We supply builders of 3D printers, engravers and small automation slides.
We need a miniature linear guide: a rail, and a carriage that runs along it, moved and held by the customer's own belt or screw.

1. Volume: 50,000 a year of one length, at a middle price.
2. Bed side, miniature size 9: rail 9 mm wide, 6.5 mm high and 299 mm long. The bed has 15 M3 threads at 20 mm pitch, the first 9.5 mm from the rail's end, for ISO 4762 M3 x 8 screws tightened to 1 N m. A locating shoulder 1.7 mm high stands beside the rail.
3. Table side: table face 10 mm above the bed. Four M3 table screws, 15 mm across by 16 mm along, reach 3 mm into the carriage. The table's side shoulder, 3 mm high, stands 5.5 mm from the rail's side. Height and side offset within 0.04 mm.
4. Stroke: at least 200 mm as delivered. The carriage must not run off in transit.
5. Moving mass: 30 g at most.
6. Static load: 3.5 kN towards the bed; 1 kN lifting or sideways; 5 N m about any axis.
7. Duty: 5,000 km at 400 N, at up to 2 m/s.
8. Drag: at most 1.5 N unloaded and 5 N under 400 N. Play: at most 0.01 mm.
9. Surroundings: 0 to 60 °C, humid workshops, fine dust. No rust on exposed running faces. Relubrication without dismantling.
10. Owners must be able to take the carriage off for cleaning and refit it without losing small parts.
11. Maker: a small precision bearing works that also moulds plastics and rubber. Its saw cannot take pieces as short as a carriage.

The designer's answer:

**What the loads and drag demand**

1. The carriage rolls. A plain slide with a friction coefficient of 0.1 drags 40 N under 400 N, against 5 N allowed. Rolling at about 0.005 drags 2 N.

2. The balls recirculate. In a caged slide without return paths, the cage travels at half speed, so the carriage needs its loaded length plus half the stroke: 30 + 100 = 130 mm. At about 0.8 g per mm of carriage that is over 100 g, against 30 g. Return paths keep the body at 29.9 mm.

**Two rows or four**

3. I use one row of 2 mm balls on each side, in Gothic arch grooves. Each groove is two arcs of 1.1 mm radius with offset centres, so a ball can bear at 45 degrees up or down. Two rows then take load in every direction.

4. Four rows lose on room. The leg has 3.5 mm between its foot and the bottom of the table's screw holes, and two return bores for 2 mm balls need 4.4 mm before any wall. With 1 mm balls they fit, but static capacity follows ball count times diameter squared. Two working rows give 2 x 30 x 1² = 60, against 2 x 15 x 2² = 120. That halves the rating to about 2 kN.

5. The guide is rated at 4.02 kN static, a little under the 4.4 kN calculated for its grooves. About 15 balls of each row lie within the body, so at 3.5 kN each carries on average 3500 / (2 x 15 x 0.707) = 165 N. Contact pressure is then about 3,800 MPa by estimate. Rail and body are therefore 440C stainless steel, hardened to about 58 HRC, which also helps against rust.

6. Load and mass set the body's length. The rating falls with length, so 3.5 kN needs about 26 mm. At 0.8 g per mm, 30 g allows about 35 mm.

7. The raceways in the body open by 0.012 mm over the last 3 mm at each end, so a ball takes up its load gradually. The cost is that the middle balls carry more than the average.

**Getting the balls past the table's screws**

8. The M3 holes are drilled 4.5 mm deep, to 5.5 mm above the bed. A level loop would put the top of its 2.2 mm return bore at 5.6 mm and break into them. Each loop therefore slopes 12 degrees down and out. The bore's top drops to 4.91 mm, which leaves 0.59 mm of steel.

9. The loop is 2 x 29.9 + 2π x 1.65 = 70.2 mm long. It holds 34 balls, 68 mm in line. They take slightly more path in the turns, so about 0.7 of a ball's room stays free. A 35th ball would need more than that.

10. The turns are acetal. At 2 m/s a ball runs at 1 m/s and presses outward with mv²/r = 0.02 N, which plastic bears easily. The knocks of balls entering the turn are not in this sum and are to be tested. An end cap forms the outer wall, and a return guide forms the inner wall for both loops.

**Keeping the balls in when the rail is gone**

11. A 0.4 mm spring wire runs beside each loaded row, in a slot at the bottom of the rail's groove. It clears the balls by 0.07 mm and the slot's floor by 0.08 mm. Beyond the body it curves outward as a ramp, which lifts balls out of the groove into the turn. Its tails slide in seats in the caps, so length errors do not bow it.

12. The slot costs steel. Its floor is 3.3 mm from the rail's centre and the screw's counterbore reaches 3.0 mm, so the web is 0.3 mm. The floor is round for that reason.

13. A 51 mm plastic dummy rail takes the 39.9 mm carriage during cleaning. It is 0.05 mm under size on the running faces.

**Dust, oil and transit**

14. A rubber seal closes each end. Its lip follows the rail's top, sides and grooves with 0.07 mm of interference, and a nib screens each wire slot. A 0.2 mm steel core holds its shape.

15. A 1.2 mm port in each end leads oil through grooves in the cap to both turns.

16. A soft plug in each outermost counterbore stops the carriage in transit, and fingers can pull it out.

**How each piece is made at 50,000 a year**

- Rail: drawn profile, drilled and slotted, hardened, straightened and ground. One section runs the whole length, and all holes come before hardening.
- Carriage body: drawn U profile, parted off on a lathe because the saw cannot hold it. It is then faced, drilled, tapped, hardened and ground. Raised lands limit the ground area, and reliefs at the groove bottoms clear the wheel.
- End caps, return guides, plugs and dummy rail: injection moulded. Gates on the guides stay away from the balls. The dummy rail's grooves need two slides.
- Seal core: stamped, phosphated and primed. The seal is moulded onto it.
- Retaining wire: bent in one plane.
- Bought: 68 balls of 2 mm and four M1.6 x 6 screws.

**Order of assembly**

1. Gauge the raceways and choose the ball size, in micrometre steps, to set the play.
2. Lay greased balls in each cap's turns and press the return guide on over them.
3. Press one cap onto the body. Fit both wires and fill the return bores.
4. Press on the second cap.
5. Add the seals and drive the screws to 0.02 N m with threadlocker.
6. Snap the loaded balls past the wires at mid-span.
7. Slide in the rail, oil the carriage, then fit the plugs and pack the dummy rail.

**Check against the brief**

- Volume and price: the processes suit 50,000 a year; not costed.
- Bed side: met. The rail is 9 x 6.5 x 299 mm, with 15 holes at 20 mm pitch, the first at 9.5 mm. M3 heads sit 0.5 mm below the top, and the body clears the 1.7 mm shoulder by 0.3 mm.
- Table side: met as drawn for height (10 mm), offset (5.5 mm) and threads (15 x 16 mm, 3 mm deep). The 0.04 mm tolerance rests on grinding; to be tested.
- Stroke: met, 231 mm between the plugs.
- Moving mass: met, about 26 g: body 22 g, balls 2 g, the rest 2 g.
- 3.5 kN down: within the 4.02 kN rating; to be tested.
- 1 kN lifting: one M3 screw at 1 N m clamps with about 1 / (0.2 x 0.003) = 1.7 kN, which is enough. The balls then pull on the 0.3 mm web, whose stress has yet to be worked out; to be tested.
- 1 kN sideways: to be tested. At the table's face it tips the rail with 1 kN x 10 mm = 10 N m. The rail's foot is 4.2 mm wide each side inside its chamfers, so one screw resists 1.7 kN x 4.2 mm = 7 N m, which falls short, and its neighbours must share the load. Away from the shoulder, friction holds only about 0.15 x 1.7 = 0.25 kN per screw. How many screws share must be calculated before release.
- 5 N m: in roll, the balls allow 4.02 kN x 4.85 mm = 19.5 N m and one screw 7 N m. Pitch and yaw are estimated at 18.6 N m. All three are to be tested.
- Life: with a dynamic rating of 2.5 kN for 50 km, taken below the calculated 3 kN, 50 x (2.5 / 0.4)³ = 12,200 km; to be tested, as is running at 2 m/s.
- Drag: the seals are estimated at 0.25 to 0.75 N together, and 400 N adds 2 N; to be tested.
- Play: set by ball choice; to be tested.
- Surroundings: relubrication is met, as the oil ports are reached from outside. The exposed running faces are stainless; rust, dust and temperature are to be tested.
- Transit and cleaning: provided for by plugs, wires and dummy rail; to be tested.
- Saw limit: met by parting off.

Weak spots:

- The 0.3 mm web is the rail's thinnest place.
- In lift and sideways, the customer's M3 screws are likely to set the limit, not the balls. This stays open: if sharing doesn't suffice, the buyer must be asked to allow more torque.
- The balls and the phosphated seal cores are not stainless and depend on grease and coating. If the balls rust in the test, stainless ones must replace them.
- A hard knock on a bare carriage can bow a wire and free a ball. Off the rail, the carriage must therefore stay on the dummy rail, which shields the wires.
- The cap screws clamp plastic, so they get little torque.
- The plugs are no end stops for a driven axis.

design.py (build123d, millimetres) builds the pieces and their assembly, and ends with product, the parts list, where each made piece names the folder of its shop programs. Its other words: bodies: what moves as one, the first standing still; joins: how the copies of a body hold; joints: a tree, each at 0 in the pose drawn; flexible: thin and springy; stops: copies that meet at the end of a range; order: each copy with the way it comes from, and how far; show: about six seconds of the product at work; stands: false if it is held, hung or bolted down; mounted: what a wall, door or bench holds; beside: lies by the product; part_of: the larger machine; yearly: how many are made in a year; spec: the ratings, loads, sizes and flows of such a product.

FILE: design.py
"""Miniature linear guide, size 9: rail, long carriage on two loops of balls, stop plugs and dummy rail."""

from math import cos, radians, sin, sqrt

from build123d import *

# Rail and carriage pieces run along x; z counts from the rail's foot.

# Rail: mini rail 9, for ISO 4762 M3 screws
RAIL_L, RAIL_W, RAIL_H = 299, 9, 6.5  # nominal length 300
RAIL_CHAMFER = 0.3
HOLES, HOLE_PITCH, HOLE_D = 15, 20, 3.5
CBORE_D, CBORE_DEPTH, CBORE_MOUTH = 6, 3.5, 6.3  # the mouths are chamfered for the seal lips
GROOVE_LEAD = 0.2  # chamfer of the grooves' ends, for balls and seal lips

# Ball loops
BALL_D = 2  # drawn without play, which is set by picking balls in micrometre steps
RACE_Y, RACE_Z = 4.85, 4.5  # centre line of a loaded row
ARC_R = 0.55 * BALL_D  # flanks of the Gothic arch, calculated at 3 kN dynamic and 4.4 kN static
ARC_OFFSET = (ARC_R - BALL_D / 2) / sqrt(2)  # contact at 45 degrees
SLOT_W, SLOT_Y = 0.6, 3.6  # wire slot in the rail: width, and centre of its round floor
RELIEF_W, RELIEF_Y = 0.5, 5.75  # the same for the grinding relief in the body
CROWN, CROWN_L = 0.012, 3  # the body's raceways are eased at both ends, so that a ball takes up its load gradually
TURN_R, RETURN_D = 1.65, 2.2
LOOP_TILT = 12  # each loop slopes down and out, so that its return bore passes under the table's threads
TURN_Y, TURN_Z = RACE_Y + TURN_R * cos(radians(LOOP_TILT)), RACE_Z - TURN_R * sin(radians(LOOP_TILT))
RETURN_Y, RETURN_Z = 2 * TURN_Y - RACE_Y, 2 * TURN_Z - RACE_Z
LOADED_BALLS, RETURN_BALLS, BALL_PITCH = 16, 14, 2.02
TURN_ANGLES = (84, 162)  # two balls in each turn

# Carriage body: mini block 9, long
BODY_L, BODY_W, BODY_TOP, BODY_BOTTOM = 29.9, 20, 10, 2
BODY_CHAMFER = 0.2
STRIP_W, STRIP_DEPTH = 10, 0.2  # sunk strip between the ground lands
DATUM_Z, SIDE_RELIEF = 5.3, 0.1  # foot of the ground land on each side, and the step below it
RUN_OUT, RUN_OUT_W = 0.25, 0.6  # the groove between them
CHANNEL_W, CHANNEL_Z, CHANNEL_R = RAIL_W + 0.6, RAIL_H + 0.3, 0.5
MOUNT_D, MOUNT_PITCH, MOUNT_DEPTH = 3, 0.5, 3  # M3 for the table
MOUNT_ALONG, MOUNT_ACROSS = 16, 15
MOUNT_TAPPED = MOUNT_DEPTH + 1.5 * MOUNT_PITCH  # with the lead of a bottoming tap
MOUNT_CORE, MOUNT_DRILLED, MOUNT_CSK = 2.5, 4.5, 3.3  # flat-bottomed above the return bore
LEAD_IN_D = 2.4  # chamfered mouths of the ball paths
PEG_D, PEG_L, PEG_Y, PEG_Z = 1.2, 1.5, 8.2, 8.1  # locate guide and cap on the body, and hold them until the screws are in
PEG_GRIP, PEG_DRILLED = 0.08, 2

# Cap screw: M1.6 x 6 with a small cross-recessed head; it clamps acetal, so it gets only 0.02 N m and a drop of liquid threadlocker
SCREW_D, SCREW_PITCH, SCREW_L = 1.6, 0.35, 6
SCREW_Y, SCREW_Z = 5.5, 7.9
HEAD_D, HEAD_H = 2.5, 0.8
SCREW_HOLE, SCREW_TAPPED, SCREW_DRILLED = 1.8, 3.4, 4

# End cap and return guide; their x counts outward from the body's end face
CAP_L, CAP_W, CAP_TOP, CAP_BOTTOM = 4, 19.6, 9.6, 2.2
CAP_CHAMFER, CAP_FOOT_CHAMFER = 0.7, 0.3
CAP_GAP = 0.25  # to the rail
SCOOP_X, SCOOP_R = 2.2, 0.85  # front and radius of the scoop, which begins behind the wire's ramp
FORK_X = 1.7  # two prongs before the scoop straddle the ramp, and keep the wire from swinging about its tails
BRIDGE_T, BRIDGE_Z = 0.8, 6.1
GUIDE_R, GUIDE_Z, GUIDE_PLAY = 1, 2.7, 0.05  # half-round inner walls
GUIDE_RELIEF = 0.15  # depth of a flat on each, opposite the wire's ramp
OIL_D, OIL_Z = 1.2, 8.2
OIL_GROOVE_W, OIL_GROOVE_DEPTH, OIL_RING_D, OIL_DROP_Y = 0.6, 0.4, 2.7, 8.2
DRAFT = 0.6  # of the mouldings

# Retaining wire: past each end of the body it rises as a ramp, which lifts the balls out of the rail's groove, and plugs into the scoop
WIRE_D, WIRE_Y = 0.4, 3.58
RAMP_R, RAMP_ANGLE, NECK_R, TAIL_L = 2.8, 45, 1, 1.1  # the ramp, the bend back to the axis, and the straight tail
TAIL_Y = WIRE_Y + (RAMP_R + NECK_R) * (1 - cos(radians(RAMP_ANGLE)))
WIRE_SEAT_W, END_PLAY = 0.45, 0.1  # the tails slide in their seats, so that no error of length bows the span

# End seal and its core; their x counts outward from the cap
SEAL_T, SEAL_INSET = 1, 0.1
LIP_ROOM, LIP_FLOOR, LIP_END = 0.5, 0.5, 0.9  # the lip stands in a recess: its width, and the x of its floor and of the lip's tip
LIP_ROOT, LIP_TIP = 0.35, 0.15  # from the rail to the back of the lip
LIP_X, LIP_GRIP = 0.15, 0.07  # where the lip begins to lean in, and how far the rail bends it back
NIB_T, NIB_GAP = 0.3, 0.05
HEAD_POCKET_D = 2.6
PIN_Y, PILOT_Z = 8, 5
PIN_MARKS = ((PILOT_Z, 1.5), (7.4, 0.6))  # height and diameter of the pins that hold the core in the mould
PILOT_D, PILOT_L, PILOT_PLAY = 1.2, 0.5, 0.06  # two pips on the cap centre the core, and so the lip
PORT_W, PORT_DEPTH = 1.8, 0.4  # recess round the oil port
CORE_T, CORE_GAP, CORE_CORNER = 0.2, 0.45, 0.2

# Stop plug
PLUG_D, PLUG_H, PLUG_ROUND = 8.8, 2.7, 0.6
STEM_D, STEM_L, STEM_LEAD = 6.2, 3.2, 0.6
STEM_RIBS, STEM_RIB_D, RIB_TIP_D = 8, 1.2, 6.5  # ribs that the counterbore squeezes
HOLLOW_D, HOLLOW_DEPTH = 3.4, 3.8

# Dummy rail
DUMMY_L, DUMMY_CHAMFER = 51, 0.4
DUMMY_PLAY = 0.05  # under the rail's size on top, sides and grooves
DUMMY_H = RAIL_H - DUMMY_PLAY
DUMMY_PARTING, PIP_D, PIP_H = DUMMY_H / 2, 1.2, 0.1  # gate pip on one end
POCKETS, POCKET_W, POCKET_DEPTH, POCKET_ROUND, RIB_T = 4, 4.2, 4.6, 0.5, 1.4  # cored from below

# Places
CARRIAGE_X = 7.5
DUMMY_AT = (8.5, -24.5, 0)
PLUG_X = (HOLES - 1) * HOLE_PITCH / 2
TRAVEL = PLUG_X - PLUG_D / 2 - (BODY_L / 2 + CAP_L + SEAL_T)  # each way from the middle

ON_FOOT = (Align.CENTER, Align.MIN)
STANDING = (Align.CENTER, Align.CENTER, Align.MIN)
TURNS = [Pos(0, side * TURN_Y, TURN_Z) * Rot(-side * LOOP_TILT, 0, 0) for side in (1, -1)]  # each lies in the plane of its loop


def both_sides(y, z):
    return Locations((y, z), (-y, z))


def end_faces(length):
    return Locations(*[Plane((end * length / 2, 0, 0), x_dir=(0, end, 0), z_dir=(end, 0, 0)) for end in (1, -1)])


def raceways(toward, stock=0):
    """Both Gothic arch grooves: toward is -1 for the rail's and 1 for the body's."""
    with BuildSketch() as arch:
        with Locations((RACE_Y - toward * ARC_OFFSET, RACE_Z - ARC_OFFSET)):
            Circle(ARC_R - stock)
        with Locations((RACE_Y - toward * ARC_OFFSET, RACE_Z + ARC_OFFSET)):
            Circle(ARC_R - stock, mode=Mode.INTERSECT)
        mirror(about=Plane.YZ)
    return arch.sketch


def slots(floor_y, width):
    """Round-bottomed, from the centre of each loaded row."""
    with BuildSketch() as pair:
        with both_sides((RACE_Y + floor_y) / 2, RACE_Z):
            SlotCenterToCenter(abs(RACE_Y - floor_y), width)
    return pair.sketch


def rail_room(gap):
    """The rail's outline without its grooves, grown by gap."""
    with BuildSketch() as room:
        with Locations((0, -gap)):
            Rectangle(RAIL_W + 2 * gap, RAIL_H + 2 * gap, align=ON_FOOT)
        chamfer(room.vertices(), RAIL_CHAMFER + gap * (2 - sqrt(2)))
    return room.sketch


def rail_section(stock=0):
    """Without the wire slots. stock lies on the faces that are ground; the chamfers are drawn to size."""
    with BuildSketch() as section:
        with Locations((0, -stock)):
            Rectangle(RAIL_W + 2 * stock, RAIL_H + 2 * stock, align=ON_FOOT)
        chamfer(section.vertices(), RAIL_CHAMFER + 2 * stock)
        add(raceways(-1, stock), mode=Mode.SUBTRACT)
    return section.sketch


def body_section(stock=0):
    """stock lies on the faces that are ground."""
    with BuildSketch() as section:
        with Locations((0, BODY_BOTTOM)):
            Rectangle(BODY_W - 2 * SIDE_RELIEF, DATUM_Z - BODY_BOTTOM, align=ON_FOOT)
        with Locations((0, DATUM_Z)):
            Rectangle(BODY_W + 2 * stock, BODY_TOP + stock - DATUM_Z, align=ON_FOOT)
        chamfer(section.vertices().group_by(Axis.Y)[0], BODY_CHAMFER)
        chamfer(section.vertices().group_by(Axis.Y)[-1], BODY_CHAMFER + 2 * stock)
        with Locations((0, BODY_TOP - STRIP_DEPTH)):
            Rectangle(STRIP_W, BODY_TOP, align=ON_FOOT, mode=Mode.SUBTRACT)
        with both_sides(BODY_W / 2, DATUM_Z - RUN_OUT_W / 2):
            Rectangle(2 * RUN_OUT, RUN_OUT_W, mode=Mode.SUBTRACT)
        RectangleRounded(CHANNEL_W, 2 * CHANNEL_Z, CHANNEL_R, mode=Mode.SUBTRACT)
        add([raceways(1, stock), slots(RELIEF_Y, RELIEF_W)], mode=Mode.SUBTRACT)
    return section.sketch


def cap_outline(inset=0):
    with BuildSketch() as outline:
        with Locations((0, CAP_BOTTOM + inset)):
            Rectangle(CAP_W - 2 * inset, CAP_TOP - CAP_BOTTOM - 2 * inset, align=ON_FOOT)
        chamfer(outline.vertices().group_by(Axis.Y)[-1], CAP_CHAMFER)
        chamfer(outline.vertices().group_by(Axis.Y)[0], CAP_FOOT_CHAMFER)
    return outline.sketch


def seal_outline():
    with BuildSketch() as outline:
        add(cap_outline(SEAL_INSET))
        fillet(outline.vertices(), CORE_CORNER)
    return outline.sketch


def lip_opening(gap):
    """The seal's opening, with a tongue in each groove of the rail."""
    with BuildSketch() as opening:
        add(rail_room(gap))
        with both_sides(RACE_Y, RACE_Z):
            Circle(BALL_D / 2 - gap, mode=Mode.SUBTRACT)
    return opening.sketch


def make_rail():
    with BuildPart() as rail:
        with BuildSketch(Plane.YZ):
            add(rail_section())
            add(slots(SLOT_Y, SLOT_W), mode=Mode.SUBTRACT)
        extrude(amount=RAIL_L / 2, both=True)
        with BuildPart(mode=Mode.INTERSECT) as ends:
            Box(RAIL_L, RAIL_W, RAIL_H, align=STANDING)
            chamfer(ends.edges().filter_by(Axis.X, reverse=True), RAIL_CHAMFER)
        with BuildSketch(*end_faces(RAIL_L).locations):
            with both_sides(RACE_Y, RACE_Z):
                RegularPolygon(BALL_D / 2 + GROOVE_LEAD, 4, major_radius=False)
        extrude(amount=-BALL_D / 4, taper=45, mode=Mode.SUBTRACT)
        with Locations((0, 0, RAIL_H)), GridLocations(HOLE_PITCH, 0, HOLES, 1):
            CounterBoreHole(HOLE_D / 2, CBORE_D / 2, CBORE_DEPTH)
            CounterSinkHole(CBORE_D / 2, CBORE_MOUTH / 2, CBORE_DEPTH, 90)
    return rail.part


def make_carriage_body():
    with BuildPart() as body:
        with BuildSketch(Plane.YZ):
            add(body_section())
            with both_sides(RETURN_Y, RETURN_Z):
                Circle(RETURN_D / 2, mode=Mode.SUBTRACT)
        extrude(amount=BODY_L / 2, both=True)
        # crowning
        for full, eased in zip(raceways(1).faces().sort_by(Axis.X), raceways(1, -CROWN).faces().sort_by(Axis.X)):
            for end in (1, -1):
                loft([Plane.YZ.offset(end * (BODY_L / 2 - CROWN_L)) * full, Plane.YZ.offset(end * BODY_L / 2) * eased], ruled=True, mode=Mode.SUBTRACT)
        with Locations((0, 0, BODY_TOP)), GridLocations(MOUNT_ALONG, MOUNT_ACROSS, 2, 2):
            CounterSinkHole(MOUNT_D / 2, MOUNT_CSK / 2, MOUNT_TAPPED, 90)
            Hole(MOUNT_CORE / 2, MOUNT_DRILLED)
        with end_faces(BODY_L):
            with both_sides(SCREW_Y, SCREW_Z):
                Hole(SCREW_D / 2, SCREW_TAPPED)
                Hole((SCREW_D - SCREW_PITCH) / 2, SCREW_DRILLED)
            with both_sides(PEG_Y, PEG_Z):
                Hole(PEG_D / 2, PEG_DRILLED)
            for y, z in ((RACE_Y, RACE_Z), (RETURN_Y, RETURN_Z)):
                with both_sides(y, z):
                    Cone(0, LEAD_IN_D / 2, LEAD_IN_D / 2, align=(Align.CENTER, Align.CENTER, Align.MAX), mode=Mode.SUBTRACT)
    return body.part


def cap_blank():
    with BuildPart() as blank:
        with BuildSketch(Plane.YZ):
            add(cap_outline())
            add(rail_room(CAP_GAP), mode=Mode.SUBTRACT)
        extrude(amount=CAP_L, taper=DRAFT)
    return blank.part


def turn_room():
    """The outer wall of a turn, about its own centre; it is set back as far as the wire's ramp can slide."""
    with BuildPart() as room:
        with BuildSketch(Plane.YZ):
            SlotCenterToCenter(2 * TURN_R, RETURN_D)
        extrude(amount=END_PLAY)
        with BuildSketch(Plane.YZ.offset(END_PLAY)):
            SlotCenterToCenter(2 * TURN_R, RETURN_D)
            split(bisect_by=Plane.YZ, keep=Keep.BOTTOM)
        revolve(axis=Axis((END_PLAY, 0, 0), (0, 0, 1)), revolution_arc=180)
    return room.part


def wire_end(x):
    """Centre line of the wire's ramp, neck and tail, from x on."""
    with BuildLine() as line:
        ramp = JernArc((x, WIRE_Y), (1, 0), RAMP_R, RAMP_ANGLE)
        neck = JernArc(ramp @ 1, ramp % 1, NECK_R, -RAMP_ANGLE)
        PolarLine(neck @ 1, TAIL_L, 0)
    return line.line


def make_end_cap():
    with BuildPart() as cap:
        add(cap_blank())
        split(bisect_by=Plane.XZ, keep=Keep.BOTTOM)
        # scoop and turn
        with BuildSketch(Plane.YZ.offset(FORK_X)):
            with Locations((RACE_Y, RACE_Z)):
                Circle(SCOOP_R)
        extrude(amount=CAP_L - FORK_X)
        add(TURNS[0] * turn_room(), mode=Mode.SUBTRACT)
        # seat that forks the scoop, backs the wire's ramp and takes its tail
        with BuildSketch(Plane.XY.offset(RACE_Z)):
            Rectangle(2 * SCOOP_X, 2 * TAIL_Y)
            trace(wire_end(END_PLAY).edges(), WIRE_SEAT_W)
            with Locations((0, TAIL_Y)):
                Rectangle(2 * CAP_L, WIRE_SEAT_W)
        extrude(amount=WIRE_SEAT_W / 2, both=True, mode=Mode.SUBTRACT)
        # rebate and pocket for the return guide
        with Locations((0, 0, BRIDGE_Z)):
            Box(2 * BRIDGE_T, CAP_W, CAP_TOP, align=STANDING, mode=Mode.SUBTRACT)
        with Locations((0, TURN_Y, GUIDE_Z)):
            Cylinder(GUIDE_R, BRIDGE_Z - GUIDE_Z, align=STANDING, mode=Mode.SUBTRACT)
        # oil groove from the port, through a ring round the screw, to the turn
        with BuildSketch(Plane.YZ):
            way = [(0, OIL_Z), (SCREW_Y, SCREW_Z), (OIL_DROP_Y, BRIDGE_Z + OIL_GROOVE_W), (OIL_DROP_Y, TURN_Z)]
            for start, end in zip(way, way[1:]):
                SlotCenterPoint((Vector(start) + Vector(end)) / 2, end, OIL_GROOVE_W)
            with Locations((SCREW_Y, SCREW_Z)):
                Circle(OIL_RING_D / 2)
        extrude(amount=BRIDGE_T + OIL_GROOVE_DEPTH, mode=Mode.SUBTRACT)
        # peg for the body and pip for the seal
        with BuildSketch(Plane.YZ.offset(BRIDGE_T)):
            with Locations((PEG_Y, PEG_Z)):
                Circle((PEG_D + PEG_GRIP) / 2)
        extrude(amount=-BRIDGE_T - PEG_L)
        with BuildSketch(Plane.YZ.offset(CAP_L)):
            with Locations((PIN_Y, PILOT_Z)):
                Circle(PILOT_D / 2)
        extrude(amount=PILOT_L)
        tips = cap.edges().group_by(Axis.X)
        chamfer(tips[0] + tips[-1], PEG_D / 8)
        mirror(about=Plane.XZ)
        with BuildSketch(Plane.YZ):
            with both_sides(SCREW_Y, SCREW_Z):
                Circle(SCREW_HOLE / 2)
            with Locations((0, OIL_Z)):
                Circle(OIL_D / 2)
        extrude(amount=CAP_L, mode=Mode.SUBTRACT)
    return cap.part


def make_return_guide():
    with BuildPart() as guide:
        with Locations((0, TURN_Y, GUIDE_Z + GUIDE_PLAY), (0, -TURN_Y, GUIDE_Z + GUIDE_PLAY)):
            Cylinder(GUIDE_R - GUIDE_PLAY, BRIDGE_Z - GUIDE_Z - GUIDE_PLAY, align=STANDING)
        with Locations(*TURNS):
            Torus(TURN_R, RETURN_D / 2, mode=Mode.SUBTRACT)
        with Locations(*[turn * Rot(0, 0, side * (RAMP_ANGLE - 90)) * Pos(TURN_R - GUIDE_RELIEF, 0, 0) for turn, side in zip(TURNS, (1, -1))]):
            Cylinder(RETURN_D / 2, RETURN_D, rotation=(90, 0, 0), mode=Mode.SUBTRACT)
        split(bisect_by=Plane.YZ)
        with BuildSketch(Plane.YZ):
            add(cap_outline())
            add(rail_room(CAP_GAP), mode=Mode.SUBTRACT)
            Rectangle(CAP_W, BRIDGE_Z, align=ON_FOOT, mode=Mode.SUBTRACT)
            with both_sides(SCREW_Y, SCREW_Z):
                Circle(SCREW_HOLE / 2, mode=Mode.SUBTRACT)
            with both_sides(PEG_Y, PEG_Z):
                Circle(PEG_D / 2, mode=Mode.SUBTRACT)
        extrude(amount=BRIDGE_T)
    return guide.part


def make_seal_core():
    with BuildPart() as core:
        with BuildSketch(Plane.YZ) as blank:
            add(seal_outline())
            add(rail_room(CORE_GAP), mode=Mode.SUBTRACT)
            fillet(blank.vertices().filter_by_position(Axis.X, -TURN_Y, TURN_Y), CORE_CORNER)
            with both_sides(SCREW_Y, SCREW_Z):
                Circle(SCREW_HOLE / 2, mode=Mode.SUBTRACT)
            with both_sides(PIN_Y, PILOT_Z):
                Circle((PILOT_D + PILOT_PLAY) / 2, mode=Mode.SUBTRACT)
            with Locations((0, OIL_Z)):
                Circle(OIL_D / 2, mode=Mode.SUBTRACT)
        extrude(amount=CORE_T)
    return core.part


def lip_loft(*stations):
    """The seal's opening at each (x, gap)."""
    with BuildPart() as room:
        loft([Plane.YZ.offset(x) * lip_opening(gap) for x, gap in stations], ruled=True)
    return room.part


def seal_throat():
    """The seal's opening, which narrows until the lip closes on the rail; a nib on each tongue screens the wire slot without touching it."""
    with BuildPart() as throat:
        add(lip_loft((0, CAP_GAP), (LIP_X, CAP_GAP), (LIP_END, -LIP_GRIP)))
        with BuildSketch(Plane.YZ.offset(LIP_END)):
            add(slots(SLOT_Y, SLOT_W - 2 * NIB_GAP))
        extrude(amount=-NIB_T, mode=Mode.SUBTRACT)
    return throat.part


def make_end_seal():
    face = Plane.YZ.offset(SEAL_T)
    with BuildPart() as seal:
        with BuildSketch(Plane.YZ):
            add(seal_outline())
        extrude(amount=SEAL_T)
        # a recess frees the lip, which leans outward and ends short of the face
        with BuildPart(mode=Mode.SUBTRACT):
            with BuildSketch(Plane.YZ.offset(LIP_FLOOR)):
                add(rail_room(LIP_ROOM))
            extrude(amount=SEAL_T)
            add(lip_loft((LIP_FLOOR, LIP_ROOT), (LIP_END, LIP_TIP)), mode=Mode.SUBTRACT)
        add(seal_throat(), mode=Mode.SUBTRACT)
        add(make_seal_core(), mode=Mode.SUBTRACT)
        with BuildSketch(Plane.YZ):
            with both_sides(SCREW_Y, SCREW_Z):
                Circle(HEAD_POCKET_D / 2)
            for z, d in PIN_MARKS:
                with both_sides(PIN_Y, z):
                    Circle(d / 2)
            with Locations((0, OIL_Z)):
                Circle(OIL_D / 2)
        extrude(amount=SEAL_T, mode=Mode.SUBTRACT)
        with BuildSketch(face):
            SlotCenterPoint((0, CAP_TOP), (0, OIL_Z), PORT_W)
        extrude(amount=PORT_DEPTH, both=True, mode=Mode.SUBTRACT)
    return seal.part


def make_retaining_wire():
    """It lies at its place in y, and in the plane z = 0."""
    with BuildPart() as wire:
        with BuildLine():
            Line((0, WIRE_Y), (BODY_L / 2, WIRE_Y))
            add(wire_end(BODY_L / 2))
        with BuildSketch(Plane.YZ):
            with Locations((WIRE_Y, 0)):
                Circle(WIRE_D / 2)
        sweep()
        mirror(about=Plane.YZ)
    return wire.part


def make_stop_plug():
    with BuildPart() as plug:
        with BuildSketch():
            Circle(PLUG_D / 2)
        extrude(amount=PLUG_H, taper=DRAFT)
        fillet(plug.edges().sort_by(Axis.Z)[-1], PLUG_ROUND)
        with BuildSketch():
            Circle(STEM_D / 2)
            with PolarLocations((RIB_TIP_D - STEM_RIB_D) / 2, STEM_RIBS):
                Circle(STEM_RIB_D / 2)
        extrude(amount=-STEM_L)
        with BuildSketch(Plane.XZ):
            with Locations((RIB_TIP_D / 2, -STEM_L)):
                RegularPolygon(STEM_LEAD, 4)
        revolve(axis=Axis.Z, mode=Mode.SUBTRACT)
        with BuildSketch(Plane.XY.offset(-STEM_L)):
            Circle(HOLLOW_D / 2)
        extrude(amount=HOLLOW_DEPTH, taper=2 * DRAFT, mode=Mode.SUBTRACT)
    return plug.part


def make_dummy_rail():
    end, pitch = DUMMY_L / 2, (DUMMY_L - 2 * RIB_T) / POCKETS
    lean = DUMMY_PARTING * sin(radians(2 * DRAFT))
    with BuildPart() as dummy:
        with BuildSketch(Plane.YZ) as section:
            Rectangle(RAIL_W - 2 * DUMMY_PLAY, DUMMY_H, align=ON_FOOT)
            chamfer(section.vertices(), RAIL_CHAMFER)
            add([raceways(-1, -DUMMY_PLAY), slots(SLOT_Y, SLOT_W + 2 * DUMMY_PLAY)], mode=Mode.SUBTRACT)
        extrude(amount=end, both=True)
        with BuildSketch(Plane.XZ) as side:
            Polygon((end - lean, 0), (end, DUMMY_PARTING), (end - lean, DUMMY_H),
                    (lean - end, DUMMY_H), (-end, DUMMY_PARTING), (lean - end, 0), align=None)
            chamfer(side.vertices().group_by(Axis.Y)[-1], DUMMY_CHAMFER)
        extrude(amount=RAIL_W, both=True, mode=Mode.INTERSECT)
        with Locations((-end, 0, DUMMY_PARTING)):
            Cylinder(PIP_D / 2, 2 * PIP_H, rotation=(0, 90, 0))
        with BuildSketch():
            with GridLocations(pitch, 0, POCKETS, 1):
                RectangleRounded(pitch - RIB_T, POCKET_W, RIB_T / 2)
        extrude(amount=POCKET_DEPTH, taper=2 * DRAFT, mode=Mode.SUBTRACT)
        fillet(dummy.edges(Select.LAST).group_by(Axis.Z)[-1], POCKET_ROUND)
    return dummy.part


def make_cap_screw():
    with BuildPart() as screw:
        Cylinder(HEAD_D / 2, HEAD_H, align=STANDING)
        fillet(screw.edges().sort_by(Axis.Z)[-1], HEAD_H / 2)
        with BuildSketch():
            Circle(SCREW_D / 2)
        extrude(amount=-SCREW_L)
        with BuildSketch(Plane.XY.offset(HEAD_H)):
            Rectangle(SCREW_D, SCREW_D / 4)
            Rectangle(SCREW_D / 4, SCREW_D)
        extrude(amount=-HEAD_H, taper=10, mode=Mode.SUBTRACT)
    return screw.part


def make_ball():
    with BuildPart() as ball:
        Sphere(BALL_D / 2)
    return ball.part


def row(count, y, z):
    return [Pos(((count - 1) / 2 - k) * BALL_PITCH, y, z) for k in range(count)]


if __name__ == "__main__":
    carriage = Pos(CARRIAGE_X, 0, 0)
    halves = [carriage, carriage * Rot(0, 0, 180)]
    ends = [half * Pos(BODY_L / 2, 0, 0) for half in halves]
    turn = [centre * Pos(TURN_R * sin(radians(a)), -side * TURN_R * cos(radians(a)), 0) for centre, side in zip(TURNS, (1, -1)) for a in TURN_ANGLES]
    screws = [Pos(CAP_L + CORE_T, side * SCREW_Y, SCREW_Z) * Rot(0, 90, 0) for side in (1, -1)]
    cap, guide, core, seal = make_end_cap(), make_return_guide(), make_seal_core(), make_end_seal()
    wire, screw, ball, plug = make_retaining_wire(), make_cap_screw(), make_ball(), make_stop_plug()
    assembly = Compound(children=[
        Location() * make_rail(),  # Rail-1
        carriage * make_carriage_body(),  # Carriage body-1
        *[end * cap for end in ends],  # End cap
        *[end * guide for end in ends],  # Return guide
        *[end * Pos(CAP_L, 0, 0) * core for end in ends],  # Seal core
        *[end * Pos(CAP_L, 0, 0) * seal for end in ends],  # End seal
        *[end * place * screw for end in ends for place in screws],  # Cap screw
        *[half * Pos(0, 0, RACE_Z) * wire for half in halves],  # Retaining wire
        *[end * place * ball for end in ends for place in turn],  # Ball
        *[carriage * place * ball for side in (1, -1) for place in row(RETURN_BALLS, side * RETURN_Y, RETURN_Z)],  # Ball
        *[carriage * place * ball for side in (1, -1) for place in row(LOADED_BALLS, side * RACE_Y, RACE_Z)],  # Ball
        *[Pos(x, 0, RAIL_H) * plug for x in (PLUG_X, -PLUG_X)],  # Stop plug
        Pos(DUMMY_AT) * make_dummy_rail(),  # Dummy rail-1
    ])


def copies(piece, count, after=0):
    return [f"{piece}-{after + k + 1}" for k in range(count)]


IN_CAP = 2 * len(TURN_ANGLES)
turn_balls = [copies("Ball", IN_CAP, k * IN_CAP) for k in (0, 1)]
return_balls = copies("Ball", 2 * RETURN_BALLS, 2 * IN_CAP)
loaded_balls = [copies("Ball", LOADED_BALLS, 2 * (IN_CAP + RETURN_BALLS) + k * LOADED_BALLS) for k in (0, 1)]
WAYS = ((1, 1), (2, -1))  # number of a copy, and the way in which its end or side faces


def one_by_one(names, way):
    return [{"put": [name], **way} for name in names]


def cap_steps(n, way):
    # The guide, pressed onto the cap's pegs, shuts the greased balls in; the pegs then go into the body
    steps = [{"put": [f"End cap-{n}"]}, *one_by_one([*turn_balls[n - 1], f"Return guide-{n}"], {"from": [-way, 0, 0], "travel": 6})]
    return [{"group": f"cap {n}", "steps": steps}, {"put": [f"@cap {n}"], "from": [way, 0, 0], "travel": 6}]


def row_steps(n, way):
    return one_by_one(loaded_balls[n - 1], {"path": [[0, -way * 4, 0], [0, 0, -8]]})


def seal_steps(n, way):
    outside = {"from": [way, 0, 0], "travel": 10}
    # The seal is not pushed onto its core but moulded on it, and the two arrive as one
    return [{"group": f"seal {n}", "steps": [{"put": [f"Seal core-{n}"]}, {"put": [f"End seal-{n}"], **outside}]},
            {"put": [f"@seal {n}"], **outside}, {"put": copies("Cap screw", 2, 2 * (n - 1)), **outside}]


product = {
    "name": "Miniature linear guide, size 9, with long carriage",
    "yearly": 50000,
    "part_of": "linear axis of a small machine",
    "pieces": {
        "Rail": {"folder": "rail", "material": "stainless steel 440C", "finish": "stainless steel"},
        "Carriage body": {"folder": "carriage_body", "material": "stainless steel 440C", "finish": "stainless steel"},
        "End cap": {"folder": "end_cap", "material": "acetal (POM)", "finish": "black plastic"},
        "Return guide": {"folder": "return_guide", "material": "acetal (POM)", "finish": "black plastic"},
        "Seal core": {"folder": "seal_core", "material": "steel DC01", "finish": "blackened steel"},  # dark grey phosphate
        "End seal": {"folder": "end_seal", "material": "rubber NBR", "finish": "black rubber"},
        "Retaining wire": {"folder": "retaining_wire", "material": "stainless spring steel 301", "finish": "stainless steel", "flexible": True},
        "Stop plug": {"folder": "stop_plug", "material": "TPE", "finish": "#f58549 plastic"},
        "Dummy rail": {"folder": "dummy_rail", "material": "PP", "finish": "black plastic"},
        "Ball": {"bought": f"BALL {BALL_D}"},
        "Cap screw": {"bought": "miniature screw M1.6 x 6, head 2.5, cross recess", "material": "stainless steel 304", "finish": "stainless steel", "grams": 0.11,
                      "threads": [{"male": True, "d": SCREW_D, "pitch": SCREW_PITCH, "from": [0, 0, 0], "to": [0, 0, -SCREW_L]}]},
    },
    "bodies": {
        "rail": ["Rail-1", *copies("Stop plug", 2)],
        "carriage": ["Carriage body-1", *copies("Cap screw", 4), *copies("Ball", 2 * (IN_CAP + RETURN_BALLS + LOADED_BALLS)),
                     *[name for piece in ("End cap", "Return guide", "Seal core", "End seal", "Retaining wire") for name in copies(piece, 2)]],
    },
    "joins": [*[[f"End seal-{n}", f"Seal core-{n}", "overmould"] for n in (1, 2)],
              *[[f"End cap-{n}", other, "press"] for n in (1, 2) for other in (f"Return guide-{n}", "Carriage body-1")],
              *[[f"Stop plug-{n}", "Rail-1", "press"] for n in (1, 2)]],  # a soft fit that fingers pull out again
    # The range is that between the plugs; without them it is 259, and past a rail end the carriage runs onto the dummy rail
    "joints": [{"name": "travel", "type": "slide", "on": "rail", "moves": "carriage", "at": [CARRIAGE_X, 0, RACE_Z], "axis": [1, 0, 0],
                "range": [-TRAVEL - CARRIAGE_X, TRAVEL - CARRIAGE_X]}],
    "stops": [{"joint": "travel", "at": way * TRAVEL - CARRIAGE_X, "between": [f"End seal-{n}", f"Stop plug-{n}"]} for n, way in WAYS],
    "stands": False,
    "mounted": ["Rail-1"],
    "beside": ["Dummy rail-1"],
    "order": [
        {"put": ["Carriage body-1"]},
        *cap_steps(*WAYS[0]),
        *one_by_one([*copies("Retaining wire", 2), *return_balls], {"from": [-1, 0, 0], "travel": 40}),
        *cap_steps(*WAYS[1]),
        *[step for way in WAYS for step in seal_steps(*way)],
        *[step for way in WAYS for step in row_steps(*way)],
        {"put": ["Rail-1"], "from": [-1, 0, 0], "travel": 170},
        {"put": copies("Stop plug", 2), "from": [0, 0, 1], "travel": 6},
        {"put": ["Dummy rail-1"], "from": [0, 0, 1], "travel": 10},
    ],
    "show": [{"move": {"travel": TRAVEL - CARRIAGE_X}, "seconds": 1.5}, {"move": {"travel": -TRAVEL - CARRIAGE_X}, "seconds": 3}, {"move": {"travel": 0}, "seconds": 1.5}],
    "spec": {"size": [RAIL_L, None, BODY_TOP], "grams": 145,
             "mates": [["Rail-1", "mini rail 9"], ["Carriage body-1", "mini block 9"]],
             "work": [{"drive": "travel", "by": "finger", "out": "travel", "travel": 230}],  # in use the machine's belt or screw moves and holds it
             "loads": [{"on": "Carriage body-1", "newtons": 4020, "way": way} for way in ([0, 0, -1], [0, 0, 1], [0, 1, 0])]},  # static rating
}
